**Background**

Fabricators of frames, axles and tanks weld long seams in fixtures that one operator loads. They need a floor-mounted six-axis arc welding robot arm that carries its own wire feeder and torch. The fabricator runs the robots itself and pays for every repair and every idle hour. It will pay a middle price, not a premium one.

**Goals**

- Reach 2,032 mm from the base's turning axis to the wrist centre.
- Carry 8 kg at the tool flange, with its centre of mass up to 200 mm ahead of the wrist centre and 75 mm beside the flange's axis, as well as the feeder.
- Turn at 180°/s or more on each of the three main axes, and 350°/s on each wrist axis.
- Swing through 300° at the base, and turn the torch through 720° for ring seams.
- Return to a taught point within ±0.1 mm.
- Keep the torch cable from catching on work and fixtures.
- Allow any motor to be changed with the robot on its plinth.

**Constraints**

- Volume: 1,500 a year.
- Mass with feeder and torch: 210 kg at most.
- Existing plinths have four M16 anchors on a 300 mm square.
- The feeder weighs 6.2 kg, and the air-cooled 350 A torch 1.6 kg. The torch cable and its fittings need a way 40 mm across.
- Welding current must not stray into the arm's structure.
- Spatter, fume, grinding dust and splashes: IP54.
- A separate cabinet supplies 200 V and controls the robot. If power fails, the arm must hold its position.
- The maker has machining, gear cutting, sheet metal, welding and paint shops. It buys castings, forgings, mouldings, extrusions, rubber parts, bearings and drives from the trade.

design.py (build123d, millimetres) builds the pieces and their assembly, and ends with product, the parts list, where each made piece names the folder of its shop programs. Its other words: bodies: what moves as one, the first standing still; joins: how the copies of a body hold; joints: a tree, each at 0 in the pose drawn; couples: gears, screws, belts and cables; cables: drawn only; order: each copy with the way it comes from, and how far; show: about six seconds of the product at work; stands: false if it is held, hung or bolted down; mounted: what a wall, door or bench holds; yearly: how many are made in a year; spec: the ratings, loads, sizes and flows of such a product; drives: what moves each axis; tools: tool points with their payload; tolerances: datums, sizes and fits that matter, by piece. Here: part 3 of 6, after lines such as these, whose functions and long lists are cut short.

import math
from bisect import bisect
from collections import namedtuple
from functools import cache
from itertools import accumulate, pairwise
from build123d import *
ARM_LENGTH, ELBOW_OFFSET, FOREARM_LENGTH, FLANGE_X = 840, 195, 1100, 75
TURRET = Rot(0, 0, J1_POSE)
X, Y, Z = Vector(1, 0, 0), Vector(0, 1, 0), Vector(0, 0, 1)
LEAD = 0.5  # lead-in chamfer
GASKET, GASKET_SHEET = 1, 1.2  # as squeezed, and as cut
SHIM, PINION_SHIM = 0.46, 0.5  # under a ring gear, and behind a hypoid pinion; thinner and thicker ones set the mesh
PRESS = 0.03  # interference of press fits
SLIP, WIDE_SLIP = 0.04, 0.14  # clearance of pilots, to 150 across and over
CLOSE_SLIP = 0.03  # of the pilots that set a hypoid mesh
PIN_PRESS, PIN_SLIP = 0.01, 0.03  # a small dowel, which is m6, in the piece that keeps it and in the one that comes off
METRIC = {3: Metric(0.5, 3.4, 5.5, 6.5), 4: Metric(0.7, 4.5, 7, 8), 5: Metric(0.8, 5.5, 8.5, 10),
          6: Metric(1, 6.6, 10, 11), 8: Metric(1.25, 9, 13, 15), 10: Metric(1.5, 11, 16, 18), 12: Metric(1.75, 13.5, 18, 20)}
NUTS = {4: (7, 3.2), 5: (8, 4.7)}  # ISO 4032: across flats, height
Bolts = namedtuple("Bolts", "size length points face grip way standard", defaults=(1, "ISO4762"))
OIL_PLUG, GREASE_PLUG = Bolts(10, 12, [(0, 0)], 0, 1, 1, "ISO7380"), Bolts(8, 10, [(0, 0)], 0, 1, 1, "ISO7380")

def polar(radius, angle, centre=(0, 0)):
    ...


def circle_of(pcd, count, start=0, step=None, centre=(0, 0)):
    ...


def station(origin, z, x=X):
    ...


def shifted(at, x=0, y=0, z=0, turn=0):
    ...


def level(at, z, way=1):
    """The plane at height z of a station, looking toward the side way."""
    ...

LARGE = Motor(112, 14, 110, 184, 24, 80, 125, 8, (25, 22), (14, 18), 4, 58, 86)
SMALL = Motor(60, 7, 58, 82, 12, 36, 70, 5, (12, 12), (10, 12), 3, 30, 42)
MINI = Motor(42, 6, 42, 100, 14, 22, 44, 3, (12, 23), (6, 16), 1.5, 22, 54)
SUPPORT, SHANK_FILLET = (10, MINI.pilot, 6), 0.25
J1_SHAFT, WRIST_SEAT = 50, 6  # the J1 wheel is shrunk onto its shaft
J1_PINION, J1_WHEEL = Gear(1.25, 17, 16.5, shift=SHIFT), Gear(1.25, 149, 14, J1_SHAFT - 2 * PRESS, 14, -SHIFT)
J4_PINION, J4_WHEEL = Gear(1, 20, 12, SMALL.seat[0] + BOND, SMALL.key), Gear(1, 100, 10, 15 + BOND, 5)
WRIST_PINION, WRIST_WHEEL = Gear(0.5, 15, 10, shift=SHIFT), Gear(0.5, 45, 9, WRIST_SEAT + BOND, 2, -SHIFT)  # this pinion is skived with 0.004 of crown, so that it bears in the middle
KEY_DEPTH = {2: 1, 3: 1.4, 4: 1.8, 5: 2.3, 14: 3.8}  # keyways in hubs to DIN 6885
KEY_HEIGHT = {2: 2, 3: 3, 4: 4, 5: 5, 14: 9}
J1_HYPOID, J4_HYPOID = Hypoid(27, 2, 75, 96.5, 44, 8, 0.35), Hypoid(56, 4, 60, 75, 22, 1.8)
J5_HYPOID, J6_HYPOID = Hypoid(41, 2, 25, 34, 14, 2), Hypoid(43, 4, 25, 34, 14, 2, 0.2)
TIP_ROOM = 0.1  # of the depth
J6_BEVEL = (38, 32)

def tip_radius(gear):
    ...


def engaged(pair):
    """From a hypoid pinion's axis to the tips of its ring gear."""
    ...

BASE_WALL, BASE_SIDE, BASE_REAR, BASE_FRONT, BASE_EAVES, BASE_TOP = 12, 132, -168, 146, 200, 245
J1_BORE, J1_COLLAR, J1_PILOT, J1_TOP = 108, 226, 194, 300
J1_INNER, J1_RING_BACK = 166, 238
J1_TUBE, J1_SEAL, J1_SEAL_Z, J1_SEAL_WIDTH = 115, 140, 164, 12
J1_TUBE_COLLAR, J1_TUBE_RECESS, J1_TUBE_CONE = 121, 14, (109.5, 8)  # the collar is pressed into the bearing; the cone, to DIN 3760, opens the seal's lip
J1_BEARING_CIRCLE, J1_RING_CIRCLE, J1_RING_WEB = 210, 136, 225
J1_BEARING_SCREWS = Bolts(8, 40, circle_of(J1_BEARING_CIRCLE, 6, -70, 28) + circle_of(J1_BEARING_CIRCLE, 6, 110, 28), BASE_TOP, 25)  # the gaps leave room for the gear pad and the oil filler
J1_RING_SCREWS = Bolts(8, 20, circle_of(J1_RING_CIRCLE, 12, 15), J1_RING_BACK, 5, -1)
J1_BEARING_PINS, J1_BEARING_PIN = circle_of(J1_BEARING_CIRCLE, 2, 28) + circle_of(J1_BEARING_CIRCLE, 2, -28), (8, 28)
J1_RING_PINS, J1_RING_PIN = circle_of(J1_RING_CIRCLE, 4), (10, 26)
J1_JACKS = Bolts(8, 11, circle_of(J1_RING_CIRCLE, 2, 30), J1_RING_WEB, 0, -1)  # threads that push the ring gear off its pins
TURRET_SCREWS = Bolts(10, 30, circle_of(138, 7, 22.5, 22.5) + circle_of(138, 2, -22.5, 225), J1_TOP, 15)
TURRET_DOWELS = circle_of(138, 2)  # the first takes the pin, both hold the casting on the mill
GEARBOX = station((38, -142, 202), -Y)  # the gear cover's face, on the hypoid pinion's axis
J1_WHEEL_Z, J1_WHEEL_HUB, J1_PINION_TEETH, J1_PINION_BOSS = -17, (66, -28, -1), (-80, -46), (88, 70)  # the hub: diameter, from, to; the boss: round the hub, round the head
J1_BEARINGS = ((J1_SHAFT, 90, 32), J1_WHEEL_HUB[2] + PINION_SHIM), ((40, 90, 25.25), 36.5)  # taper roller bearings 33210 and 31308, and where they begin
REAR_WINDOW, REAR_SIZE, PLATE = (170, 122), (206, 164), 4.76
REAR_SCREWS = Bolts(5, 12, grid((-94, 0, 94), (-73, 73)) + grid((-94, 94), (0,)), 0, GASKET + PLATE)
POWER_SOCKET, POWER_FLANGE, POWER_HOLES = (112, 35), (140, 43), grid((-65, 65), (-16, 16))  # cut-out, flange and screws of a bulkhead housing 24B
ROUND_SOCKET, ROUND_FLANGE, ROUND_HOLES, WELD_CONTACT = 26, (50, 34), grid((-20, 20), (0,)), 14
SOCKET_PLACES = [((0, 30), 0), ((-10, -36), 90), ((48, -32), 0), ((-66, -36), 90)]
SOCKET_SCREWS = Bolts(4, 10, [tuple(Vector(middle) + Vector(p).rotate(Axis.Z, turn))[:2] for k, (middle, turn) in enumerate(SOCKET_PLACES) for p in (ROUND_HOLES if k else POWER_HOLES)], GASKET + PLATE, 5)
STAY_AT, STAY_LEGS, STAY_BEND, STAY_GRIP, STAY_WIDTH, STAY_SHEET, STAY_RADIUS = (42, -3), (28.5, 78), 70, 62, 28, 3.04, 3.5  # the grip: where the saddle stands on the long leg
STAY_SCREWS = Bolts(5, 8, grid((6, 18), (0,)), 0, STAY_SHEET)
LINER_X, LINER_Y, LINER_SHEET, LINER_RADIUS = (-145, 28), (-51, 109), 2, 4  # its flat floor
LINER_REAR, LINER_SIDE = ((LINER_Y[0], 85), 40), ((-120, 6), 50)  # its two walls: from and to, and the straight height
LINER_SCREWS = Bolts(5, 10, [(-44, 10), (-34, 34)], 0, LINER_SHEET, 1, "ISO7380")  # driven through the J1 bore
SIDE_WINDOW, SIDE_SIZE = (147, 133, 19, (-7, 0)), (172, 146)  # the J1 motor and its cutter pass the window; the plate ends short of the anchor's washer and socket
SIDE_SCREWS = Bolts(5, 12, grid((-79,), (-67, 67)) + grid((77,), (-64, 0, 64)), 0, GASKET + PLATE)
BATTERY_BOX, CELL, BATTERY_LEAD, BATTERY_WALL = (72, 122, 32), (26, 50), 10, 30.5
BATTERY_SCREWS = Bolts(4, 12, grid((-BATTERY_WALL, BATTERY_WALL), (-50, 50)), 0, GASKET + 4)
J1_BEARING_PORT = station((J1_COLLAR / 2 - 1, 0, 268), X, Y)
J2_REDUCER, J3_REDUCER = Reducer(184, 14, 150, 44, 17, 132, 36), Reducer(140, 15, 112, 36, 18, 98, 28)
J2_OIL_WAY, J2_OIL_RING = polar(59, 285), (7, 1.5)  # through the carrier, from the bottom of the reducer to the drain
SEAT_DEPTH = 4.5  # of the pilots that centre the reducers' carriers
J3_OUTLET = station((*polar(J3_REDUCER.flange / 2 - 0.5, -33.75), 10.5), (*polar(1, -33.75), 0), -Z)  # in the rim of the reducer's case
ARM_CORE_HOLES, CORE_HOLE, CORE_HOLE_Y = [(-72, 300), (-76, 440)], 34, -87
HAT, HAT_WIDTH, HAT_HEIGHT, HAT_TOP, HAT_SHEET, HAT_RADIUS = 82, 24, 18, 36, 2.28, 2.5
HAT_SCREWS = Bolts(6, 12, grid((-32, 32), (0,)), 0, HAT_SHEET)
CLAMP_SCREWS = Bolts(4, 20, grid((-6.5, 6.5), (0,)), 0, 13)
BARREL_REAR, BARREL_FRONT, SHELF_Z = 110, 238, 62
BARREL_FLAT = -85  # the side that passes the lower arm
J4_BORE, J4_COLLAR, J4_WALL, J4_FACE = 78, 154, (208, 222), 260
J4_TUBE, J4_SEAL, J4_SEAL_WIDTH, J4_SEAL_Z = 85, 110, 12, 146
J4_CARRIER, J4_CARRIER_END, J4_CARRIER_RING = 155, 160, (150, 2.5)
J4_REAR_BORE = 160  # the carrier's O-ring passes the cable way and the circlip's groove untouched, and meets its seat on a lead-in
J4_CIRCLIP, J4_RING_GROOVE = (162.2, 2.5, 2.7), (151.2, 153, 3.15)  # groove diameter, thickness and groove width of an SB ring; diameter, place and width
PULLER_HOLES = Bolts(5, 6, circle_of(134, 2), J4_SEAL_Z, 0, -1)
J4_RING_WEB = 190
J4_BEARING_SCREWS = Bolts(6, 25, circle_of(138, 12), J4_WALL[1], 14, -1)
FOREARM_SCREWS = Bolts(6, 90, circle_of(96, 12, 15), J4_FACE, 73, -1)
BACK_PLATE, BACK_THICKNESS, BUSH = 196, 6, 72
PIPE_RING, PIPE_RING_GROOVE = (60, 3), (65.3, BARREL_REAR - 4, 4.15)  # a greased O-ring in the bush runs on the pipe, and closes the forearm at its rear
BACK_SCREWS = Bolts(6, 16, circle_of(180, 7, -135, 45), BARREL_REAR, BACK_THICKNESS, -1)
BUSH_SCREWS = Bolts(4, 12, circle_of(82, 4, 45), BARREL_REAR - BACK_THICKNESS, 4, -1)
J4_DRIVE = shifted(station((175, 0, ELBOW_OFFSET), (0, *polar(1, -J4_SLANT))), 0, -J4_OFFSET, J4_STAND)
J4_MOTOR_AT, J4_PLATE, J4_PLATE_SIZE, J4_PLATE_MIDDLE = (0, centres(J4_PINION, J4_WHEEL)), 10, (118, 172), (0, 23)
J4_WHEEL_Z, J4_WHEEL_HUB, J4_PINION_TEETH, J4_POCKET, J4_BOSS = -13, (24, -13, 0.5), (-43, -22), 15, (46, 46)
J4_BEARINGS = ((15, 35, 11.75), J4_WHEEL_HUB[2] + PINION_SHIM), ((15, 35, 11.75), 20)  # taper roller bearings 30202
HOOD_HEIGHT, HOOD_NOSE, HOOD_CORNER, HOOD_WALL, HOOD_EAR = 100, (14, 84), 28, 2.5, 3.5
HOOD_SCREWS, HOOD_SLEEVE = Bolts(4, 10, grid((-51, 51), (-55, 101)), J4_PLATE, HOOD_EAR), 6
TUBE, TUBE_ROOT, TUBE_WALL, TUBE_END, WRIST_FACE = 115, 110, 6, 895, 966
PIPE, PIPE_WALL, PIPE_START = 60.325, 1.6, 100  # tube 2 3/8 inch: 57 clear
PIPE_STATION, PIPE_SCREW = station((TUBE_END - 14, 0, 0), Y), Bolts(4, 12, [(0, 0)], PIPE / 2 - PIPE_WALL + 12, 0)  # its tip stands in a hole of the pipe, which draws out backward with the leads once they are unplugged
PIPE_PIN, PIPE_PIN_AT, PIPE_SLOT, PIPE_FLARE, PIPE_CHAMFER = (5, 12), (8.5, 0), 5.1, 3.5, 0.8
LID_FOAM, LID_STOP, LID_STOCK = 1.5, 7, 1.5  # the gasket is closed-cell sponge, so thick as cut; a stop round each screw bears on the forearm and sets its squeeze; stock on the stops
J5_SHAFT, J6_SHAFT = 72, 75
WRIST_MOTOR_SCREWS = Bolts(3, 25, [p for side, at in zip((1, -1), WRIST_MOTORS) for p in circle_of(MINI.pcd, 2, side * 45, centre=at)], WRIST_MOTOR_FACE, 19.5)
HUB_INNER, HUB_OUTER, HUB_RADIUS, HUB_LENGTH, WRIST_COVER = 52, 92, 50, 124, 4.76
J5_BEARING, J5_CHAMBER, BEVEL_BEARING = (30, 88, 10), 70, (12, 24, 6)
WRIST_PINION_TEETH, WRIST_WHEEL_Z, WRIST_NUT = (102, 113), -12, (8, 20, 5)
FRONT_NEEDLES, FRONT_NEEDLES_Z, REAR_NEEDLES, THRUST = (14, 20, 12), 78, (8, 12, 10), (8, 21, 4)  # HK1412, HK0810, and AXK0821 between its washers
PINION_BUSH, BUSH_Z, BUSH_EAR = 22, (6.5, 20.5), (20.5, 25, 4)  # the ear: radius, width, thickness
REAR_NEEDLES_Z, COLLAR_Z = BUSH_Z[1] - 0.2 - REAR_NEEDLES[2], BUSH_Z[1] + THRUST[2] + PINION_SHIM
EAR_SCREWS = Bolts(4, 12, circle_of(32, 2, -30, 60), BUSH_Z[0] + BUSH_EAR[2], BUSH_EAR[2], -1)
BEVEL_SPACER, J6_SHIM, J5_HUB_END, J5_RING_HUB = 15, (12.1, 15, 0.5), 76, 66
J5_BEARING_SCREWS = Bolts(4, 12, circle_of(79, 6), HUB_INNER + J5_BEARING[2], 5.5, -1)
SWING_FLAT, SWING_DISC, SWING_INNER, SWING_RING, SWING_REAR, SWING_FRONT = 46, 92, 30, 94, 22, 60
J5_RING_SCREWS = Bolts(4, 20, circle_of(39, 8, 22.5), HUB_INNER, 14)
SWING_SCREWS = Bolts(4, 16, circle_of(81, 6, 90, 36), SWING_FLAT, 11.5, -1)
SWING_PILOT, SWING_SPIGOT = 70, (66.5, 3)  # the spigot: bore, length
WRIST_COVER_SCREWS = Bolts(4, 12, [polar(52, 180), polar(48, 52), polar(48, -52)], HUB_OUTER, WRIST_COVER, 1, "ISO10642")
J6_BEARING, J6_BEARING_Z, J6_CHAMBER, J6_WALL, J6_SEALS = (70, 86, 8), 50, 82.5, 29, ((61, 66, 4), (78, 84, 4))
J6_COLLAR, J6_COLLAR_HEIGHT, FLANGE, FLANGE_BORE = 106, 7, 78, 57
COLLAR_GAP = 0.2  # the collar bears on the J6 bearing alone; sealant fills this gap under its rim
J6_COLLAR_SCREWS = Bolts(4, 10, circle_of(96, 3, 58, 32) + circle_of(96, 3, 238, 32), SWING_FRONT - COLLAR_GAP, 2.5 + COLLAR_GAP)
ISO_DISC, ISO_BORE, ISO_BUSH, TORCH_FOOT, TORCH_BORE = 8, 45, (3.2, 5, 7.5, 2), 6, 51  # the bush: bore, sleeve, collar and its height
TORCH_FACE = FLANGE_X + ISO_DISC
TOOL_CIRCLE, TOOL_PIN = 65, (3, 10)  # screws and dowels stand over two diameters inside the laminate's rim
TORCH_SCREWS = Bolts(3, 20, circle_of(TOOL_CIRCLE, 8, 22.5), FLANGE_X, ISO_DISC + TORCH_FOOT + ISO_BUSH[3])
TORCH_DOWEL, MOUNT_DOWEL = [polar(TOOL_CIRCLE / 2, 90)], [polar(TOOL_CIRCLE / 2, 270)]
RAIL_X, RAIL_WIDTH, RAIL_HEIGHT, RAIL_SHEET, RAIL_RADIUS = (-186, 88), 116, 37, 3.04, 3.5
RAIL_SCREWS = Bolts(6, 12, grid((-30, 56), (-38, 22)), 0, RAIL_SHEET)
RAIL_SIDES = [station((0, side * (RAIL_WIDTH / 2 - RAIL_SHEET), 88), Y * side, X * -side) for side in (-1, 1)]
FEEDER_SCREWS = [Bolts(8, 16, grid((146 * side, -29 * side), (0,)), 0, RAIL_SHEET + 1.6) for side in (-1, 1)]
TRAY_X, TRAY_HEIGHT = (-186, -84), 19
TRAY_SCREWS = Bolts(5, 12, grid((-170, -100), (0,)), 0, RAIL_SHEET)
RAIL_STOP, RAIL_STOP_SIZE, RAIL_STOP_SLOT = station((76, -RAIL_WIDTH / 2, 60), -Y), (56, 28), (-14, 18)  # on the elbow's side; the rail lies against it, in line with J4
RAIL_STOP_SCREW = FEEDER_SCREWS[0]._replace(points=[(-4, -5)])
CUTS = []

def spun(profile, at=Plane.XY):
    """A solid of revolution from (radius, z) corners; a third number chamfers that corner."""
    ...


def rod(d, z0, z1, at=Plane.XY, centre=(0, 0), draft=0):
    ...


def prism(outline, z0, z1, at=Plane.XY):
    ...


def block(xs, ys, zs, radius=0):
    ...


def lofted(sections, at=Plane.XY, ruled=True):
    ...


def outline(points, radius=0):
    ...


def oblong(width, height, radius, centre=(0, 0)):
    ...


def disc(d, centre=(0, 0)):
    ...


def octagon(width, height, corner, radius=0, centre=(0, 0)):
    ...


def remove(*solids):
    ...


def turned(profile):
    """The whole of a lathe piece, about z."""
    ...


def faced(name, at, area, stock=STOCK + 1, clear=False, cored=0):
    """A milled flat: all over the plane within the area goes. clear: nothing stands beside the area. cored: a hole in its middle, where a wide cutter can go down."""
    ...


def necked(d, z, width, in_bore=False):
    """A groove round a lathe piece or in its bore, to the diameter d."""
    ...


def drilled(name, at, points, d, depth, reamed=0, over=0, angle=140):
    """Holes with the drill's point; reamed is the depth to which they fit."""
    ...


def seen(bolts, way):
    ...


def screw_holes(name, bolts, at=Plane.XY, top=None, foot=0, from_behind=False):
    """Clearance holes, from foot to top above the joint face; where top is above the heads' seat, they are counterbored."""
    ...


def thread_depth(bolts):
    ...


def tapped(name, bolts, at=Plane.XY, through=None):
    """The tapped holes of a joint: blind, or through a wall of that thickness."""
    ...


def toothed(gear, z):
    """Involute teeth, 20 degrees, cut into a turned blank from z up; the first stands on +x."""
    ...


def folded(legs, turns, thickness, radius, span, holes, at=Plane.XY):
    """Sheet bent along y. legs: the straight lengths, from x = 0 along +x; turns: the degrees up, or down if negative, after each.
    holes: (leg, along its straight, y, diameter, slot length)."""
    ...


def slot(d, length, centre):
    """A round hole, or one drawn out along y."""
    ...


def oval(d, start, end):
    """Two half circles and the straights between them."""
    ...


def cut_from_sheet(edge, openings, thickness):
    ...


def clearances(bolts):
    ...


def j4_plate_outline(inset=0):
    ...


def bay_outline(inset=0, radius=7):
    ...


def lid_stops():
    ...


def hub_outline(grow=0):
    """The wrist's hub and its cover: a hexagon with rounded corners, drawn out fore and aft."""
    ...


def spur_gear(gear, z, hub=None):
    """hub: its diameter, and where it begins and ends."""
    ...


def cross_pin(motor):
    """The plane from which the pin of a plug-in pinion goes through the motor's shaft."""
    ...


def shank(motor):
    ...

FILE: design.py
def plug_in_pinion(gear, motor, root=0):
    z, radius, tip = motor.collar[1], shank(motor) / 2, tip_radius(gear)
    with BuildPart() as pinion:
        turned([(0, z - motor.seat[1]), (radius, z - motor.seat[1], 0.6 * gear.module), (radius, z), (tip, z), (tip, z + gear.width), (0, z + gear.width)])
        if root:
            fillet(pinion.edges().filter_by(GeomType.CIRCLE).filter_by_position(Axis.Z, z - 0.1, z + 0.1).sort_by(SortBy.RADIUS)[0], root)
        toothed(gear, z)
        drilled("cross pin", cross_pin(motor), [(0, 0)], motor.key, motor.collar[0])
    return pinion.part


def make_j1_motor_pinion():
    return plug_in_pinion(J1_PINION, LARGE)


def make_j1_wheel():
    return spur_gear(J1_WHEEL, J1_WHEEL_Z, J1_WHEEL_HUB)


def make_j4_motor_pinion():
    return spur_gear(J4_PINION, SMALL.collar[1])


def make_j4_wheel():
    return spur_gear(J4_WHEEL, J4_WHEEL_Z, J4_WHEEL_HUB)


def make_wrist_motor_pinion():
    return plug_in_pinion(WRIST_PINION, MINI, SHANK_FILLET)


def make_wrist_wheel():
    return spur_gear(WRIST_WHEEL, WRIST_WHEEL_Z)


def make_pinion_bush():
    (rear, front), (reach, width, thickness) = BUSH_Z, BUSH_EAR
    bore, lip, sleeve = (REAR_NEEDLES[1] - PRESS) / 2, REAR_NEEDLES[0] / 2 + 0.5, PINION_BUSH / 2 - PIN_PRESS
    with BuildPart() as bush:
        turned([(lip, rear), (reach, rear), (reach, rear + thickness), (sleeve, rear + thickness), (sleeve, front, 0.3), (bore, front, 0.3), (bore, REAR_NEEDLES_Z), (lip, REAR_NEEDLES_Z)])
        under = level(Plane.XY, rear + thickness + 0.5, -1)
        for side in (1, -1):
            faced("side of the ear", under, oblong(50, 14, 0, (0, side * (width / 2 + 7))), thickness + 1)
        faced("back of the ear", under, oblong(14, 34, 0, (-PINION_BUSH / 2 - 7.2, 0)), thickness + 1)
        screw_holes("screws", EAR_SCREWS)
    return bush.part


def make_back_plate():
    back, pilot = BARREL_REAR - BACK_THICKNESS, J4_REAR_BORE / 2 - WIDE_SLIP
    with BuildPart() as plate:
        turned([(BUSH / 2, back, LEAD), (BACK_PLATE / 2, back, 1), (BACK_PLATE / 2, BARREL_REAR), (pilot, BARREL_REAR), (pilot, BARREL_REAR + 3, LEAD), (BUSH / 2, BARREL_REAR + 3)])
        faced("flat", level(Plane.XY, BARREL_REAR + 0.5, -1), oblong(20, 130, 0, (BARREL_FLAT - 10, 0)), BACK_THICKNESS + 1)
        screw_holes("rim screws", BACK_SCREWS)
        tapped("bush screws", BUSH_SCREWS, through=BACK_THICKNESS + 3)
    return plate.part


def make_pipe_bush():
    face, bore, seat = BUSH_SCREWS.face, (PIPE + 0.3) / 2, BUSH / 2 - 0.05
    with BuildPart() as bush:
        turned([(bore, face - BUSH_SCREWS.grip, 1), (47, face - BUSH_SCREWS.grip, LEAD), (47, face), (seat, face), (seat, face + 12, LEAD), (bore, face + 12, 1)])
        necked(*PIPE_RING_GROOVE, in_bore=True)
        screw_holes("screws", BUSH_SCREWS)
    return bush.part


def make_j4_seal_tube():
    seat, start = J4_FACE - FOREARM_SCREWS.grip, J4_SEAL_Z - 2
    with BuildPart() as tube:
        turned([(J4_BORE / 2, start, LEAD), (J4_TUBE / 2, start, 1), (J4_TUBE / 2, seat), (53.5, seat), (53.5, J4_RING_WEB), ((J4_TUBE - SLIP) / 2, J4_RING_WEB),
                ((J4_TUBE - SLIP) / 2, J4_RING_WEB + 6, LEAD), (J4_BORE / 2, J4_RING_WEB + 6, LEAD)])
        screw_holes("forearm screws", FOREARM_SCREWS, foot=J4_FACE - J4_RING_WEB, from_behind=True)
    return tube.part


def make_j4_seal_carrier():
    rim, floor = (J4_CARRIER - WIDE_SLIP) / 2, J4_SEAL_Z + J4_SEAL_WIDTH
    with BuildPart() as carrier:
        turned([(J4_SEAL / 2, J4_SEAL_Z, 1), (rim, J4_SEAL_Z, LEAD), (rim, J4_CARRIER_END, LEAD), (J4_SEAL / 2 - 3, J4_CARRIER_END), (J4_SEAL / 2 - 3, floor), (J4_SEAL / 2, floor)])
        necked(*J4_RING_GROOVE)
        tapped("holes for a puller", PULLER_HOLES)
    return carrier.part


def pipe_slot():
    """From the pipe screw: its round end lies against the pin, and it flares at 45 degrees out of the nose."""
    nose, half = TUBE_END - PIPE_STATION.origin.X, PIPE_SLOT / 2
    throat, mouth = nose - PIPE_FLARE, nose + 8
    with BuildSketch() as way:
        add(oval(PIPE_SLOT, (PIPE_PIN_AT[0] - PIPE_PIN[0] / 2 + half, 0), (nose, 0)))
        add(outline([(throat - half, 0), (mouth, throat - half - mouth), (mouth, mouth + half - throat)]))
        fillet(way.vertices().filter_by_position(Axis.X, throat - 0.1, throat + 0.1), 3)
    return way.face()


def make_cable_pipe():
    top = station((PIPE / 2, 0, PIPE_STATION.origin.X), X, Z)
    with BuildPart() as pipe:
        with BuildSketch(Plane.XY.offset(PIPE_START)):
            Circle(PIPE / 2)
            Circle(PIPE / 2 - PIPE_WALL, mode=Mode.SUBTRACT)
        extrude(amount=TUBE_END - PIPE_START)
        chamfer(pipe.edges().filter_by(GeomType.CIRCLE).group_by(SortBy.RADIUS)[-1], PIPE_CHAMFER)
        faced("slot for the pin", level(top, -PIPE_WALL - 1), pipe_slot(), PIPE_WALL + 1)
        drilled("pipe screw", top, PIPE_SCREW.points, METRIC[PIPE_SCREW.size].clear, PIPE_WALL + 2)
    return pipe.part


def make_bevel_spacer():
    bore, start, end = BEVEL_BEARING[0] / 2 + SLIP, SWING_FLAT + BEVEL_BEARING[2], J5_HUB_END - BEVEL_BEARING[2] - J6_SHIM[2]
    with BuildPart() as spacer:  # with its shim, as long as the hub's shoulder
        turned([(bore, start, 0.2), (BEVEL_SPACER / 2, start), (BEVEL_SPACER / 2, end), (bore, end, 0.2)])
    return spacer.part


def make_j5_hub():
    (_, seat, width), stem, flange = BEVEL_BEARING, J5_BEARING[0] / 2, HUB_INNER - 1
    inner, outer, end = SWING_SPIGOT[0] / 2, (SWING_PILOT - SLIP) / 2, SWING_FLAT - SWING_SPIGOT[1]
    with BuildPart() as hub:
        turned([(seat / 2, SWING_FLAT, 0.3), (inner, SWING_FLAT), (inner, end), (outer, end, LEAD), (outer, SWING_FLAT),
                (SWING_DISC / 2, SWING_FLAT), (SWING_DISC / 2, flange), (27, flange), (27, HUB_INNER), (stem, HUB_INNER), (stem, J5_HUB_END, LEAD),
                (seat / 2, J5_HUB_END, 0.3), (seat / 2, J5_HUB_END - width), (seat / 2 - 1.5, J5_HUB_END - width), (seat / 2 - 1.5, SWING_FLAT + width), (seat / 2, SWING_FLAT + width)])
        tapped("ring gear screws", J5_RING_SCREWS, through=HUB_INNER - SWING_FLAT)
        tapped("swing housing screws", SWING_SCREWS, through=flange - SWING_FLAT)
    return hub.part


J6_RING_SEAT = 64


def make_tool_flange():
    bore, journal, rear = FLANGE_BORE / 2, J6_BEARING[0] / 2, J6_SEALS[0][0] / 2
    shoulder = J6_BEARING_Z + J6_BEARING[2]
    with BuildPart() as flange:
        turned([(bore, SWING_REAR + 1, LEAD), (rear, SWING_REAR + 1, LEAD), (rear, J6_WALL + 3), (J6_RING_SEAT / 2, J6_WALL + 3, LEAD), (J6_RING_SEAT / 2, J6_BEARING_Z + 0.5),
                (journal, J6_BEARING_Z + 0.5, LEAD), (journal, shoulder), (FLANGE / 2, shoulder), (FLANGE / 2, FLANGE_X, LEAD), (bore, FLANGE_X, LEAD)])
        tapped("tool screws", TORCH_SCREWS)
        drilled("tool dowel", level(Plane.XY, FLANGE_X), TORCH_DOWEL, TOOL_PIN[0] - PIN_PRESS, 7, reamed=5.5)
    return flange.part


def make_insulating_disc():
    bore, rear, front = ISO_BORE / 2, (FLANGE_BORE - SLIP) / 2, (TORCH_BORE - SLIP) / 2
    with BuildPart() as plate:
        turned([(bore, FLANGE_X - 3, 1), (rear, FLANGE_X - 3, LEAD), (rear, FLANGE_X), (FLANGE / 2, FLANGE_X), (FLANGE / 2, TORCH_FACE), (front, TORCH_FACE),
                (front, TORCH_FACE + 3, LEAD), (bore, TORCH_FACE + 3, LEAD)])
        drilled("torch screws", level(Plane.XY, TORCH_FACE), TORCH_SCREWS.points, METRIC[TORCH_SCREWS.size].clear, ISO_DISC + 0.5)
        drilled("dowel of the torch", level(Plane.XY, TORCH_FACE), MOUNT_DOWEL, TOOL_PIN[0] - 2 * PIN_PRESS, 6, reamed=5.5)
        drilled("dowel of the flange", level(Plane.XY, FLANGE_X, -1), [(x, -y) for x, y in TORCH_DOWEL], TOOL_PIN[0] + 0.2, 5.5)
    return plate.part


def make_j6_collar():
    (_, seal, width), pilot, low, top = J6_SEALS[1], (J6_BEARING[1] - SLIP) / 2, J6_BEARING_Z + J6_BEARING[2], SWING_FRONT + J6_COLLAR_HEIGHT
    with BuildPart() as collar:
        turned([(40, low), (pilot, low, 0.3), (pilot, SWING_FRONT), (J6_COLLAR / 2, SWING_FRONT), (J6_COLLAR / 2, top, 1), (seal / 2, top, 0.3), (seal / 2, top - width), (40, top - width)])
        for side in (1, -1):
            faced("flat", level(Plane.XY, SWING_FRONT - 0.5), oblong(20, 90, 0, (side * (SWING_FLAT + 10), 0)), J6_COLLAR_HEIGHT + 1)
        screw_holes("screws", J6_COLLAR_SCREWS, top=J6_COLLAR_HEIGHT + COLLAR_GAP, foot=COLLAR_GAP)
    return collar.part

# ================================================================ sheet pieces
def make_connector_plate():
    with BuildPart() as plate:
        sockets = [disc(ROUND_SOCKET, at) if k else oblong(*POWER_SOCKET, 3, at) for k, (at, _) in enumerate(SOCKET_PLACES)]
        cut_from_sheet(oblong(*REAR_SIZE, 8), clearances(REAR_SCREWS) + sockets, PLATE)
        tapped("socket screws", SOCKET_SCREWS._replace(face=PLATE), through=PLATE)
        tapped("stay screws", STAY_SCREWS._replace(face=PLATE), shifted(Plane.XY, *STAY_AT), through=PLATE)
    return plate.part


def make_cable_stay():
    holes = [(0, x, y, METRIC[STAY_SCREWS.size].clear, 0) for x, y in STAY_SCREWS.points]
    holes += [(1, STAY_GRIP + x, y, METRIC[CLAMP_SCREWS.size].clear, 0) for x, y in CLAMP_SCREWS.points]
    with BuildPart() as stay:
        folded(STAY_LEGS, [STAY_BEND], STAY_SHEET, STAY_RADIUS, (-STAY_WIDTH / 2, STAY_WIDTH / 2), holes)
    return stay.part


def make_loop_liner():
    (rear, front), (near, far), ((_, rear_end), rear_height), ((side_start, side_end), side_height) = LINER_X, LINER_Y, LINER_REAR, LINER_SIDE
    with BuildPart() as liner:
        cut_from_sheet(outline([(rear, near), (front, near), (front, far), (side_start, far), (rear, rear_end)]), clearances(LINER_SCREWS), LINER_SHEET)
        folded([LINER_RADIUS, rear_height], [90], LINER_SHEET, LINER_RADIUS, (-rear_end, -near), [], station((rear + LINER_RADIUS, 0, 0), Z, -X))
        folded([LINER_RADIUS, side_height], [90], LINER_SHEET, LINER_RADIUS, (-side_end, -side_start), [], station((0, far - LINER_RADIUS, 0), Z, Y))
    return liner.part


def make_connector_gasket():
    with BuildPart() as gasket:
        cut_from_sheet(oblong(*REAR_SIZE, 8), clearances(REAR_SCREWS) + [oblong(*REAR_WINDOW, 10)], GASKET_SHEET)
    return gasket.part


def make_access_plate():
    with BuildPart() as plate:
        cut_from_sheet(oblong(*SIDE_SIZE, 6), clearances(SIDE_SCREWS), PLATE)
    return plate.part


def make_access_gasket():
    with BuildPart() as gasket:
        cut_from_sheet(oblong(*SIDE_SIZE, 6), clearances(SIDE_SCREWS) + [oblong(*SIDE_WINDOW)], GASKET_SHEET)
    return gasket.part


def make_box_gasket():
    with BuildPart() as gasket:  # under the battery box
        cut_from_sheet(oblong(*BATTERY_BOX[:2], 5), clearances(BATTERY_SCREWS) + [disc(BATTERY_LEAD)], GASKET_SHEET)
    return gasket.part


def make_forearm_gasket():
    with BuildPart() as gasket:
        cut_from_sheet(bay_outline(), lid_stops() + [oblong(216, 89, 3, (823, 0))], LID_FOAM)
    return gasket.part


def make_wrist_cover():
    with BuildPart() as cover:
        cut_from_sheet(hub_outline(), [], WRIST_COVER)
        CUTS.append(dict(kind="countersink", name="cover screws", at=level(Plane.XY, WRIST_COVER), points=WRIST_COVER_SCREWS.points, d=4.5, mouth=9, depth=WRIST_COVER))
        with Locations(*[(*p, WRIST_COVER) for p in WRIST_COVER_SCREWS.points]):
            CounterSinkHole(4.5 / 2, 9 / 2, WRIST_COVER, 90)
    return cover.part


def mesh_shim(pilot, outside, holes):
    with BuildPart() as shim:
        cut_from_sheet(disc(outside), holes + [disc(pilot + 0.6)], SHIM)
    return shim.part


def make_j1_shim():
    return mesh_shim(J1_TUBE, 164, clearances(J1_RING_SCREWS) + clearances(J1_JACKS) + [disc(J1_RING_PIN[0] + 0.6, at) for at in J1_RING_PINS])


def make_j4_shim():
    return mesh_shim(J4_TUBE, 110, clearances(FOREARM_SCREWS))


def make_j5_shim():
    return mesh_shim(J5_BEARING[0], 56, clearances(J5_RING_SCREWS))


def make_bevel_ring_shim():
    return mesh_shim(J6_RING_SEAT - 0.4, 76, [])


def make_cable_bracket():
    corner = HAT_SHEET + HAT_RADIUS
    foot, side, top = (HAT - HAT_TOP) / 2 - HAT_RADIUS, HAT_HEIGHT - 2 * corner, HAT_TOP - 2 * corner
    hole = HAT / 2 - HAT_SCREWS.points[1][0]
    with BuildPart() as bracket:
        folded([foot, side, top, side, foot], [90, -90, -90, 90], HAT_SHEET, HAT_RADIUS, (-HAT_WIDTH / 2, HAT_WIDTH / 2),
               [(0, hole, 0, METRIC[6].clear, 0), (4, foot - hole, 0, METRIC[6].clear, 0), *[(2, top / 2 + x, y, METRIC[4].clear, 0) for x, y in CLAMP_SCREWS.points]], shifted(Plane.XY, -HAT / 2))
    return bracket.part


def make_feeder_rail():
    corner = RAIL_SHEET + RAIL_RADIUS
    side, web, down = RAIL_HEIGHT - corner, RAIL_WIDTH - 2 * corner, SHELF_Z + RAIL_HEIGHT - RAIL_SIDES[0].origin.Z
    slots = [(leg, along, -x + 6, METRIC[8].clear, 22) for leg, along in ((0, down), (2, side - down)) for x, _ in FEEDER_SCREWS[0].points]
    holes = [(1, web / 2 + y, -x, METRIC[b.size].clear, 0) for b in (RAIL_SCREWS, TRAY_SCREWS) for x, y in b.points]
    with BuildPart() as rail:
        folded([side, web, side], [90, 90], RAIL_SHEET, RAIL_RADIUS, (-RAIL_X[1], -RAIL_X[0]), slots + holes, station((0, -RAIL_WIDTH / 2, RAIL_HEIGHT), Y, -Z))
    return rail.part


def make_rail_stop():
    height = RAIL_STOP_SCREW.points[0][1]
    with BuildPart() as stop:
        cut_from_sheet(oblong(*RAIL_STOP_SIZE, 5), [oval(METRIC[RAIL_STOP_SCREW.size].clear, *[(x, height) for x in RAIL_STOP_SLOT])], RAIL_SHEET)
    return stop.part


def make_feeder_tray():
    corner = RAIL_SHEET + RAIL_RADIUS
    side, web = TRAY_HEIGHT - corner, RAIL_WIDTH - 2 * corner
    holes = [(1, web / 2 + y, x, METRIC[TRAY_SCREWS.size].clear, 0) for x, y in TRAY_SCREWS.points]
    with BuildPart() as tray:
        folded([side, web, side], [90, 90], RAIL_SHEET, RAIL_RADIUS, TRAY_X, holes, station((0, -RAIL_WIDTH / 2, -TRAY_HEIGHT), Y, Z))
    return tray.part


# ================================================================ moulded piece
HOOD_NOTCH = (18, 10, 24)  # width, height, place of the way for the J4 motor's cables


@cache
def hood_shape(inset):
    """The outside of the J4 motor cover, or with an inset the room in it."""
    (width, length), start = J4_PLATE_SIZE, J4_PLATE_MIDDLE[1] - J4_PLATE_SIZE[1] / 2
    plan = lambda less, corner=HOOD_CORNER: octagon(width - 2 * less, length - 2 * less, corner - 0.6 * inset, 0, J4_PLATE_MIDDLE)
    drop, slope = inset * 1.5, (HOOD_HEIGHT - HOOD_NOSE[0]) / HOOD_NOSE[1]
    with BuildPart() as hood:
        add(lofted([(0, plan(inset)), (HOOD_HEIGHT - inset, plan(inset + 14, 20))]))
        remove(prism(outline([(start - 5, HOOD_NOSE[0] - 5 * slope - drop), (start + 100, HOOD_NOSE[0] + 100 * slope - drop), (start - 5, 200)]), -100, 100, Plane.YZ))
        fillet([e for e in hood.edges() if e.center().Z > 1], 8 - inset)
    return hood.part


def make_j4_motor_cover():
    with BuildPart() as cover:  # glass-filled PBT bears spatter, grease and the locking compound of the screws under its rim
        add(hood_shape(0))
        add(lofted([(0, j4_plate_outline(-0.5)), (HOOD_EAR, j4_plate_outline(-0.4))]))
        remove(hood_shape(HOOD_WALL))
        remove(*[rod(HOOD_SLEEVE + 0.2, 0, HOOD_EAR, centre=p) for p in HOOD_SCREWS.points], hood_notch())
    return cover.part


def hood_notch():
    width, height, place = HOOD_NOTCH
    return prism(outline([(place - width / 2 - 1, -1), (place + width / 2 + 1, -1), (place + width / 2, height), (place - width / 2, height)]), -70, -45, Plane.YZ)


# ================================================================ bought pieces
@cache
def make_screw(standard, size, length):
    r, head = size / 2, METRIC[size].head / 2
    shank = [(0, -length), (r - 0.1 * size, -length), (r, 0.1 * size - length)]
    top, key = {"ISO4762": (size, 0.78), "ISO7380": (0.55 * size, 0.62), "ISO10642": (0, 0.62)}[standard]
    heads = {"ISO4762": [(r, 0), (head, 0), (head, size, 0.1 * size), (0, size)],
             "ISO7380": [(r, 0), (0.9 * size, 0), (0.9 * size, 0.12 * size), (0.7 * size, 0.38 * size), (0.4 * size, top), (0, top)],
             "ISO10642": [(r, -0.62 * size), (1.12 * size, 0), (0, 0)]}
    with BuildPart() as screw:
        add(spun(shank + heads[standard]))
        with BuildSketch(Plane.XY.offset(top)):
            RegularPolygon(key * r, 6, major_radius=False)
        extrude(amount=-0.4 * size, mode=Mode.SUBTRACT)
    return screw.part


def screws(frame, bolts, at=Plane.XY):
    seat = frame * level(at, bolts.face + bolts.way * bolts.grip, bolts.way).location
    return [seat * Pos(*p) * make_screw(bolts.standard, bolts.size, bolts.length) for p in seen(bolts, bolts.way)]


@cache
def make_nut(size):
    flats, height = NUTS[size]
    with BuildPart() as nut:
        with BuildSketch():
            RegularPolygon(flats / 2, 6, major_radius=False)
        extrude(amount=height)
        add(spun([(size / 2, 0), (0.58 * flats, 0, 0.08 * flats), (0.58 * flats, height, 0.08 * flats), (size / 2, height)]), mode=Mode.INTERSECT)
    return nut.part


def nuts(frame, bolts, z):
    """Under the face at z."""
    return [frame * Pos(*p, z) * Rot(180, 0, 0) * make_nut(bolts.size) for p in bolts.points]


@cache
def make_ring(bore, outside, width):
    """A washer or a spacer, on z = 0."""
    with BuildPart() as ring:
        with BuildSketch():
            Circle(outside / 2)
            Circle(bore / 2, mode=Mode.SUBTRACT)
        extrude(amount=width)
    return ring.part


@cache
def make_dowel(d, length):
    with BuildPart() as dowel:
        add(spun([(0, 0), (d / 2, 0, 0.1 * d), (d / 2, length, 0.1 * d), (0, length)]))
    return dowel.part


@cache
def make_spring_pin(d, length):
    """To ISO 8752, as it sits in its hole; its slit is left out"""
    with BuildPart() as pin:
        add(spun([(0.3 * d, 0), (d / 2, 0, 0.1 * d), (d / 2, length, 0.1 * d), (0.3 * d, length)]))
    return pin.part


@cache
def make_diamond_pin(d, length):
    """A dowel whose upper half is relieved, so that it locates along y only."""
    with BuildPart() as pin:
        add(make_dowel(d, length))
        remove(prism(disc(2 * d) - outline([(0.38 * d, 0), (0, 0.62 * d), (-0.38 * d, 0), (0, -0.62 * d)]), length / 2, length))
    return pin.part


@cache
def make_o_ring(bore, cord):
    with BuildPart() as ring:
        Torus((bore + cord) / 2, cord / 2)
    return ring.part


@cache
def make_lip_seal(bore, outside, width):
    a, b, rim = bore / 2, outside / 2, min(2, (outside - bore) / 7)
    with BuildPart() as seal:
        add(spun([(a, 0.55 * width), (a + rim / 2, 0), (b, 0), (b, width), (b - rim, width), (b - rim, 0.3 * width), (a + 1.3 * rim, 0.3 * width), (a + 1.3 * rim, 0.85 * width), (a, 0.85 * width)]))
    return seal.part


@cache
def make_end_cap(d, length):
    with BuildPart() as cap:
        add(spun([(0, -2), (d / 2 - 2, -2), (d / 2 - 2, -length), (d / 2, -length, 0.5), (d / 2, 0), (0, 0)]))
    return cap.part


@cache
def make_core_plug():
    skirt, flange = CORE_HOLE / 2 + 0.4, CORE_HOLE / 2 + 4
    with BuildPart() as plug:
        add(spun([(0, 0), (skirt - 2.5, 0), (skirt - 2.5, -8), (skirt, -8, 1), (skirt, 0), (flange, 0), (flange, 2, 1), (0, 2)]))
    return plug.part


@cache
def make_circlip():
    groove, thickness, _ = J4_CIRCLIP
    with BuildPart() as clip:
        add(prism(disc(groove) - disc(groove - 12), 0, thickness))
        remove(prism(outline([(0, 0.4 * groove), polar(groove, 100), polar(groove, 80)]), 0, thickness))
    return clip.part


def key_shape(width, length, shaft, z):
    """A parallel key to DIN 6885, in its place on +x of a shaft."""
    top = shaft / 2 + KEY_DEPTH[width] - 0.3
    return prism(slot(width, length - width, (0, z + length / 2)), top - KEY_HEIGHT[width], top, Plane.YZ)


@cache
def make_key(width, length, shaft, z):
    with BuildPart() as key:
        add(key_shape(width, length, shaft, z))
    return key.part


@cache
def make_lock_nut(thread, outside, height):
    with BuildPart() as nut:
        add(spun([(thread / 2, 0), (outside / 2, 0, 1), (outside / 2, height, 0.5), (thread / 2, height)]))
        with PolarLocations(outside / 2, 4):
            Box(4, 4, 2 * height + 1, mode=Mode.SUBTRACT)
    return nut.part


@cache
def make_race(size, inner, taper=0, cup=0):
    """One ring of a small bearing, on z = 0; with a taper the inner ring's back is at z = 0. cup: the width of an outer ring that is narrower than the bearing."""
    bore, outside, width = size
    low, high = (bore + (outside - bore) * share for share in ((0.58, 0.4) if taper else (0.325, 0.325)))
    start = width - (cup or width)
    with BuildPart() as ring:
        if inner:
            add(spun([(bore / 2, 0), (low / 2, 0), (high / 2, width), (bore / 2, width)]))
        else:
            add(spun([((low + (high - low) * start / width) / 2 + 0.02, start), (outside / 2, start, 0.3), (outside / 2, width, 0.3), (high / 2 + 0.02, width)]))
    return ring.part


def raceway(radius, z, roller, gap=0):
    """The row of crossed rollers, as a rib on the inner ring or the groove in the outer."""
    return [(radius + gap, z - roller), (radius + roller + gap, z), (radius + gap, z + roller)]


def unit_holes(bolts, at=Plane.XY):
    """The tapped holes of a bought unit."""
    remove(*[rod(bolts.size, bolts.face, bolts.face - bolts.way * thread_depth(bolts), at, p) for p in bolts.points])


def unit_clearances(bolts, top):
    seat = bolts.face + bolts.way * bolts.grip
    remove(*[rod(METRIC[bolts.size].clear, bolts.face - bolts.way * 8, seat, centre=p) for p in bolts.points])
    if top > bolts.grip:
        remove(*[rod(METRIC[bolts.size].head + 0.8, seat, bolts.face + bolts.way * top, centre=p) for p in bolts.points])


def pin_holes(points, d, mouth, end):
    remove(*[spun([(0, mouth), (d / 2 + LEAD, mouth), (d / 2, mouth + LEAD), (d / 2, end), (0, end)], shifted(Plane.XY, *p)) for p in points])


def make_j1_bearing_outer_ring():
    race = (J1_INNER - WIDE_SLIP) / 2 + 0.05
    with BuildPart() as ring:
        add(spun([(race, J1_RING_BACK + 1), ((J1_PILOT - CLOSE_SLIP) / 2, J1_RING_BACK + 1, 1), ((J1_PILOT - CLOSE_SLIP) / 2, BASE_TOP), (J1_COLLAR / 2, BASE_TOP), (J1_COLLAR / 2, 279, 1.5),
                  (95, 279), (95, J1_TOP - 4.5), (race, J1_TOP - 4.5), *raceway(race, 262, 9)[::-1]]))
        unit_clearances(J1_BEARING_SCREWS, 34)
        remove(*[rod(J1_BEARING_PIN[0], BASE_TOP, J1_TOP, centre=p) for p in J1_BEARING_PINS])
        remove(rod(2 * GREASE_PLUG.size, 0, 3, J1_BEARING_PORT), rod(4, 0, -28, J1_BEARING_PORT))
        unit_holes(GREASE_PLUG, J1_BEARING_PORT)
    return ring.part


def make_j1_bearing_inner_ring():
    race = (J1_INNER - WIDE_SLIP) / 2
    with BuildPart() as ring:
        add(spun([(J1_TUBE_COLLAR / 2, J1_RING_BACK, 1), (race, J1_RING_BACK), *raceway(race, 262, 9), (race, J1_TOP, 1), (J1_BORE / 2, J1_TOP),
                  (J1_BORE / 2, J1_RING_BACK + J1_TUBE_RECESS), (J1_TUBE_COLLAR / 2, J1_RING_BACK + J1_TUBE_RECESS)]))
        unit_holes(J1_RING_SCREWS)
        unit_holes(TURRET_SCREWS)
        remove(rod(8 - PIN_PRESS, J1_TOP - 12, J1_TOP, centre=TURRET_DOWELS[0]))
        pin_holes(J1_RING_PINS, J1_RING_PIN[0], J1_RING_BACK, J1_RING_WEB + J1_RING_PIN[1] + 1)
    return ring.part


def make_j4_bearing_outer_ring():
    rim = (J4_COLLAR - CLOSE_SLIP) / 2
    with BuildPart() as ring:
        add(spun([(59.05, J4_WALL[1]), (rim, J4_WALL[1], 1), (rim, J4_FACE - 4, 1.5), (70, J4_FACE - 4), (70, J4_FACE - 1, 1), (64, J4_FACE - 1),
                  (64, J4_FACE - 3), (59.05, J4_FACE - 3), *raceway(59.05, 244, 5)[::-1]]))
        unit_holes(J4_BEARING_SCREWS)
    return ring.part


def make_j4_bearing_inner_ring():
    pilot = (J4_TUBE - SLIP) / 2
    with BuildPart() as ring:
        add(spun([(J4_BORE / 2, J4_WALL[1] - 3), (pilot, J4_WALL[1] - 3, LEAD), (pilot, J4_WALL[1]), (59, J4_WALL[1]), *raceway(59, 244, 5), (59, J4_FACE), (pilot, J4_FACE),
                  (pilot, J4_FACE + 3, LEAD), (J4_BORE / 2, J4_FACE + 3)]))
        unit_clearances(FOREARM_SCREWS, 0)
    return ring.part


def crossed_roller_ring(size, race, z, inner):
    bore, outside, width = size
    row = raceway(race / 2, z + width / 2, width / 4, 0.03 * (not inner))
    if inner:
        return spun([(bore / 2, z), (race / 2, z), *row, (race / 2, z + width), (bore / 2, z + width)])
    return spun([(race / 2 + 0.03, z), (outside / 2, z, 0.3), (outside / 2, z + width, 0.3), (race / 2 + 0.03, z + width), *row[::-1]])


def make_j5_bearing_ring(inner):
    with BuildPart() as ring:
        add(crossed_roller_ring(J5_BEARING, 58, HUB_INNER, inner))
        unit_clearances(*((J5_RING_SCREWS, 0) if inner else (J5_BEARING_SCREWS, J5_BEARING[2])))
    return ring.part


def make_j6_bearing_ring(inner):
    with BuildPart() as ring:
        add(crossed_roller_ring(J6_BEARING, 78.6, J6_BEARING_Z, inner))
    return ring.part


def bevel_teeth(count, inner, outer, z, rise):
    """The tooth gaps of a bevel gear whose cone, at z in its middle, looks down."""
    mean, gap = (inner + outer) / 2, 1.6 * (inner + outer) / count
    vee = outline([(-gap * 0.62, 0.3), (gap * 0.62, 0.3), (gap * 0.15, -gap * 0.8), (-gap * 0.15, -gap * 0.8)])
    first = prism(vee, -(outer - inner) * 0.95, (outer - inner) * 0.95, station((mean, 0, z), Vector(1, 0, rise).normalized(), -Y))
    remove(*[Rot(0, 0, k * 360 / count) * first for k in range(count)])


def hypoid_mesh(pair, ring, pinion):
    """On the ring's axes: the point of the pinion's axis over the middle of the teeth, the normal of the teeth there, and their pitch along the pinion."""
    place, radius = ring.inverse() * pinion, (pair.head - pair.depth) / 2
    foot = place.position - place.z_axis.direction * place.position.dot(place.z_axis.direction)
    outward, offset = (place.position - foot).normalized(), Vector(foot.X, foot.Y)
    reach = math.sqrt(((pair.inner + pair.outer) / 2) ** 2 - offset.length ** 2)
    pitch = math.tau * offset.length / (pair.teeth - pair.starts * reach / radius)
    return foot + outward * reach, (outward - offset.normalized() * (pair.starts * pitch / math.tau / radius)).normalized(), pitch


def ring_teeth(pair, ring, pinion, way):
    """The tooth gaps of a hypoid ring whose face looks toward the side way: arcs about the point where their normal passes the axis."""
    middle, normal, _ = hypoid_mesh(pair, ring, pinion)
    curve, tips = middle.dot(normal), middle.Z - way * engaged(pair)
    centre = Vector(middle.X, middle.Y) - normal * curve
    pitch, root = math.tau * centre.length / pair.teeth, pair.depth * (1 + TIP_ROOM)
    half = lambda down: pitch / 4 + pair.room - (down - pair.depth + root / 2) * pitch / math.pi / root
    gap = Face(Wire.make_polygon([centre + normal * (curve + side * half(down)) + Z * (tips - way * down) for side, down in ((-1, -0.1), (1, -0.1), (1, root), (-1, root))]))
    start, end = (math.degrees(math.asin((r * r - centre.length ** 2 - curve ** 2) / (2 * centre.length * curve))) for r in (pair.inner - 0.75 * pair.depth, pair.outer + 0.75 * pair.depth))
    cutter = Axis(centre, normal.cross(centre))
    first = Solid.revolve(gap.rotate(cutter, start), end - start, cutter)
    remove(*[Rot(0, 0, k * 360 / pair.teeth) * first for k in range(pair.teeth)])


def pinion_lead(pair, ring, pinion, way):
    """Negative for a left hand."""
    middle, normal, pitch = hypoid_mesh(pair, ring, pinion)
    return math.copysign(pair.starts * pitch, -way * middle.cross(normal).Z)


def pinion_teeth(pair, ring, pinion, way, z0, z1):
    """The head of a hypoid pinion: a lobed section, twisted, with a tooth in the ring's gap at the middle of the mesh."""
    toward, twist = (pinion.inverse() * ring * Pos(hypoid_mesh(pair, ring, pinion)[0] - Z * way)).position, 360 / pinion_lead(pair, ring, pinion, way)
    crest, wave = math.degrees(math.atan2(toward.Y, toward.X)) + twist * (z0 - toward.Z), pair.depth * (1 + TIP_ROOM) / 2
    lobes = [polar(pair.head / 2 - wave + wave * math.cos(math.radians(pair.starts * a)), crest + a) for a in range(0, 360, 10)]
    section = Face(Wire([Edge.make_spline([Vector(*p, z0) for p in lobes], periodic=True)]))
    return Solid.extrude_linear_with_rotation(section, (0, 0, z0), (0, 0, z1 - z0), twist * (z1 - z0))


def make_j1_ring_gear():
    inner, outer, bore, face = J1_HYPOID.inner, J1_HYPOID.outer, (J1_TUBE + SLIP) / 2, GEARBOX.origin.Z + engaged(J1_HYPOID)
    with BuildPart() as gear:
        add(spun([(bore, J1_RING_WEB), (inner, J1_RING_WEB), (inner, face), (outer, face), (outer, J1_RING_BACK - SHIM, 1), (bore, J1_RING_BACK - SHIM, LEAD)]))
        ring_teeth(J1_HYPOID, TURRET, P1, -1)
        unit_clearances(J1_RING_SCREWS, J1_RING_BACK - J1_RING_WEB)
        unit_holes(J1_JACKS)
        pin_holes(J1_RING_PINS, J1_RING_PIN[0], J1_RING_WEB, J1_RING_BACK)
    return gear.part


def wheel_key(wheel, hub, bearings):
    return wheel.key, (hub[2] - hub[1] - 1) // 2 * 2, bearings[0][0][0], hub[1] + 0.75


def hypoid_shaft(pair, ring, place, teeth, wheel, hub, bearings, nut):
    (tip, neck), (((first, _, width), first_z), ((second, _, second_width), second_z)) = teeth, bearings
    shoulder, end = max(pair.head + 2 * LEAD, first + 7) / 2, second_z + second_width + nut[2] + 1
    journals = [(first / 2, first_z + width, LEAD), (second / 2, first_z + width)] * (second < first)
    with BuildPart() as shaft:
        add(spun([(0, neck), (pair.head / 2 + LEAD, neck), (shoulder, hub[1] - 3), (shoulder, hub[1]), (first / 2, hub[1]), *journals, (second / 2, end, LEAD), (0, end)]))
        add(pinion_teeth(pair, ring, place, -1, tip, neck))
        remove(key_shape(*wheel_key(wheel, hub, bearings)))
    return shaft.part


J1_NUT, J4_NUT = (40, 58, 9), (15, 25, 5)  # KM8 and KM2
J1_PINION_SHIM, J4_PINION_SHIM, WRIST_PINION_SHIM = (50.1, 62, PINION_SHIM), (15.1, 21, PINION_SHIM), (8.1, 20, PINION_SHIM)


def make_j1_hypoid_pinion():
    return hypoid_shaft(J1_HYPOID, TURRET, P1, J1_PINION_TEETH, J1_WHEEL, J1_WHEEL_HUB, J1_BEARINGS, J1_NUT)


def make_j4_hypoid_pinion():
    return hypoid_shaft(J4_HYPOID, AT_FOREARM, P4, J4_PINION_TEETH, J4_WHEEL, J4_WHEEL_HUB, J4_BEARINGS, J4_NUT)


def make_j4_ring_gear():
    inner, outer, face = J4_HYPOID.inner, J4_HYPOID.outer, J4_DRIVE.origin.X + engaged(J4_HYPOID)
    with BuildPart() as gear:
        add(spun([(J4_TUBE / 2, J4_RING_WEB), (inner, J4_RING_WEB), (inner, face), (outer, face), (outer, 199), (55, 201), (55, J4_WALL[1] - SHIM), (J4_TUBE / 2, J4_WALL[1] - SHIM)]))
        ring_teeth(J4_HYPOID, AT_FOREARM, P4, -1)
        unit_clearances(FOREARM_SCREWS, 0)
    return gear.part


J6_RING_BACK = 86
J6_RING_SCREW = Bolts(5, 10, [(0, 0)], J6_RING_BACK - 0.3, 1.5, 1, "ISO7380")


WRIST_WHEEL_KEY = (WRIST_WHEEL.key, 8, WRIST_SEAT, WRIST_WHEEL_Z + 0.5)

def make_wrist_hypoid_pinion(pair, ring, place, way):
    (start, tip), front, rear, seat = WRIST_PINION_TEETH, FRONT_NEEDLES[0] / 2, REAR_NEEDLES[0] / 2, WRIST_SEAT / 2
    shoulder, collar = WRIST_WHEEL_Z + WRIST_WHEEL.width, WRIST_NUT[1] / 2
    with BuildPart() as shaft:
        add(spun([(0, WRIST_WHEEL_Z), (seat, WRIST_WHEEL_Z, 0.3), (seat, shoulder), (rear, shoulder, 0.3), (rear, COLLAR_Z), (collar, COLLAR_Z), (collar, COLLAR_Z + 3),
                  (front, COLLAR_Z + 6), (front, start, 0.3), (0, start)]))
        add(pinion_teeth(pair, ring, place, way, start, tip))
        remove(key_shape(*WRIST_WHEEL_KEY))
    return shaft.part


@cache
def make_thrust_washer(on_shaft):
    """One half of a thrust bearing that stands on z = 0."""
    bore, outside, width = THRUST
    with BuildPart() as washer:
        with BuildSketch(Plane.XY.offset(width / 2 + 0.02 if on_shaft else 0)):
            Circle(outside / 2 - 0.1 * on_shaft)
            Circle(bore / 2 + 0.1 * (not on_shaft), mode=Mode.SUBTRACT)
        extrude(amount=width / 2 - 0.02 * on_shaft)
    return washer.part


def make_j5_ring_gear():
    back, face, bore = HUB_INNER + J5_BEARING[2] + SHIM, J5_SHAFT - engaged(J5_HYPOID), (J5_BEARING[0] + SLIP) / 2
    inner, outer, hub = J5_HYPOID.inner, J5_HYPOID.outer, J5_HYPOID.inner - 2
    with BuildPart() as gear:
        add(spun([(bore, back), (outer, back), (outer, face), (inner, face), (inner, back + 2), (hub, back + 2), (hub, J5_RING_HUB), (bore, J5_RING_HUB)]))
        ring_teeth(J5_HYPOID, AT_BEND, P5, 1)
        unit_clearances(J5_RING_SCREWS, 0)
    return gear.part


def make_j6_ring_gear():
    face, bore, inner, outer = J6_SHAFT + engaged(J6_HYPOID), BEVEL_BEARING[0] / 2, J6_HYPOID.inner, J6_HYPOID.outer
    with BuildPart() as gear:
        add(spun([(bore, J5_HUB_END + J6_SHIM[2]), (7.3, J5_HUB_END + J6_SHIM[2]), (7.3, J5_HUB_END + 1), (11, J5_HUB_END + 1), (11, face + 2.5), (inner, face + 2.5), (inner, face),
                  (outer, face), (outer, J6_RING_BACK), (bore, J6_RING_BACK)]))
        ring_teeth(J6_HYPOID, AT_BEND, P6, -1)
        add(block((bore - 1, bore + 1), (-4, 4), (J5_HUB_END + 1.5, J6_RING_BACK)))  # drives through a flat
    return gear.part


BEVEL_TOE, BEVEL_HEEL = (29.6, 35.6), (34.1, 40.6)  # distances from J5 and from J6


def make_j6_bevel_pinion():
    shaft = BEVEL_BEARING[0] / 2
    with BuildPart() as gear:
        add(spun([(0, BEVEL_TOE[1]), BEVEL_TOE, BEVEL_HEEL, (31, SWING_FLAT - 2), (7.3, SWING_FLAT - 2), (7.3, SWING_FLAT - J6_SHIM[2]), (shaft, SWING_FLAT - J6_SHIM[2]),
                  (shaft, J6_RING_SCREW.face), (0, J6_RING_SCREW.face)]))
        bevel_teeth(J6_BEVEL[1], BEVEL_TOE[0], BEVEL_HEEL[0], (BEVEL_TOE[1] + BEVEL_HEEL[1]) / 2, 1.11)
        remove(block((shaft - 1, shaft + 1), (-5, 5), (J5_HUB_END + 1, J6_RING_BACK)))
        unit_holes(J6_RING_SCREW)
    return gear.part


def make_j6_bevel_ring():
    toe, heel, bore = (BEVEL_TOE[1] - 0.1, BEVEL_TOE[0] + 0.3), (BEVEL_HEEL[1] - 0.1, BEVEL_HEEL[0] + 0.3), (J6_RING_SEAT - 3 * PRESS) / 2
    with BuildPart() as gear:
        add(spun([(bore, toe[1]), toe, heel, (heel[0], 42), (38, 44), (38, J6_BEARING_Z - SHIM), (bore, J6_BEARING_Z - SHIM, LEAD)]))
        bevel_teeth(J6_BEVEL[0], toe[0], heel[0], (toe[1] + heel[1]) / 2, 0.9)
    return gear.part


def reducer_ring(reducer):
    """The O-ring in the carrier's face: bore, cord."""
    return reducer.hollow + 18, 2


def input_stem(motor):
    """The diameter and the end of a reducer's input gear, on its motor's shaft."""
    return motor.seat[0] + 4, shaft_screw(motor).face + shaft_screw(motor).grip


def shaft_screw(motor):
    size = 6 if motor.seat[0] > 12 else 4
    return Bolts(size, 45, [(0, 0)], motor.collar[1] + motor.seat[1], 45 - 2 * size)


def make_reducer_case(reducer, bolts, motor):
    race, end, stem = reducer.carrier / 2 + 0.05, reducer.reach + reducer.depth, input_stem(motor)[0] / 2 + 0.5
    face, relief = reducer.reach - reducer.rim, SEAT_DEPTH + 1.5
    with BuildPart() as case:
        add(spun([(0, end), ((reducer.body - SLIP) / 2, end, 1), ((reducer.body - SLIP) / 2, reducer.reach), (reducer.flange / 2, reducer.reach), (reducer.flange / 2, face, 1),
                  (race + 7, face), (race + 7, relief), (race, relief), *raceway(race, 12, 3), *raceway(race, 32, 3), (race, end - 4), (24, end - 4), (24, 39), (stem, 39), (stem, end - 3), (0, end - 3)]))
        unit_clearances(bolts, reducer.rim)
        if reducer is J3_REDUCER:
            remove(rod(12.5, 0, 3, J3_OUTLET), rod(4, 0, race - reducer.flange / 2 - 2, J3_OUTLET))
            unit_holes(GREASE_PLUG, J3_OUTLET)
    return case.part


def face_groove(ring, cord):
    """The groove for an O-ring, in a face at z = 0 that looks down."""
    return [(ring / 2 - 0.3, 0), (ring / 2 - 0.3, 0.75 * cord), (ring / 2 + cord + 0.4, 0.75 * cord), (ring / 2 + cord + 0.4, 0)]


def make_reducer_carrier(reducer, bolts):
    race, groove, end = (reducer.carrier - SLIP) / 2, face_groove(*reducer_ring(reducer)), reducer.reach + reducer.depth - 5
    with BuildPart() as carrier:
        add(spun([(reducer.hollow / 2, 0), *groove, (race, 0, LEAD), *raceway(race, 12, 3), *raceway(race, 32, 3), (race, end), (25, end), (25, 38), (reducer.hollow / 2, 38)]))
        unit_holes(bolts)
        if reducer is J2_REDUCER:
            remove(rod(6, 0, end, centre=J2_OIL_WAY), spun(face_groove(*J2_OIL_RING), shifted(Plane.XY, *J2_OIL_WAY)))
    return carrier.part


def make_input_gear(motor):
    (stem, end), start, bore = input_stem(motor), motor.collar[1], motor.seat[0] / 2
    floor, hole = start + motor.seat[1] + 0.5, METRIC[shaft_screw(motor).size].clear / 2
    with BuildPart() as gear:
        add(spun([(bore, start), (bore + 5.5, start), (bore + 5.5, floor + 4), (stem / 2, floor + 4), (stem / 2, end), (hole, end), (hole, floor), (bore, floor)]))
        remove(block((0, bore + KEY_DEPTH[motor.key]), (-motor.key / 2, motor.key / 2), (start, floor)))
        with PolarLocations(stem / 2, 14), Locations((0, 0, end)):
            Box(3, stem / 9, 24, mode=Mode.SUBTRACT)
    return gear.part


def motor_key(motor):
    return motor.key, motor.seat[1] // 2 * 2 - 2, motor.seat[0], motor.collar[1] + 1


def motor_pin(motor):
    return motor.key, motor.collar[0] // 2 * 2


def motor_ring(motor):
    return motor.pilot - 10, 2


def motor_inside(motor):
    """Radius of the case's bore; front of the stator; front and back of the brake."""
    front = -motor.plate - 0.1 * motor.length
    return 0.44 * motor.body, front, front - motor.stack - 0.1 * motor.length, 4 - motor.length


def motor_plugs(motor):
    """The faces of the sockets for power and brake, and for the encoder. Those of the wrist motors look backward, into the free end of the bay."""
    if motor is MINI:
        return station((17, -17, -motor.length), -Z), station((0, 0, -motor.length - motor.cap - 5), -Z)
    return station((0, motor.body / 2 + 0.14 * motor.flange, 0.2 * motor.flange - motor.length), Y), station((0, 0.46 * motor.body, -motor.length - 0.62 * motor.cap), Y)


MINI_SCREWS = Bolts(3, WRIST_MOTOR_SCREWS.length, circle_of(MINI.pcd, 4, 45), 0, WRIST_MOTOR_SCREWS.grip)
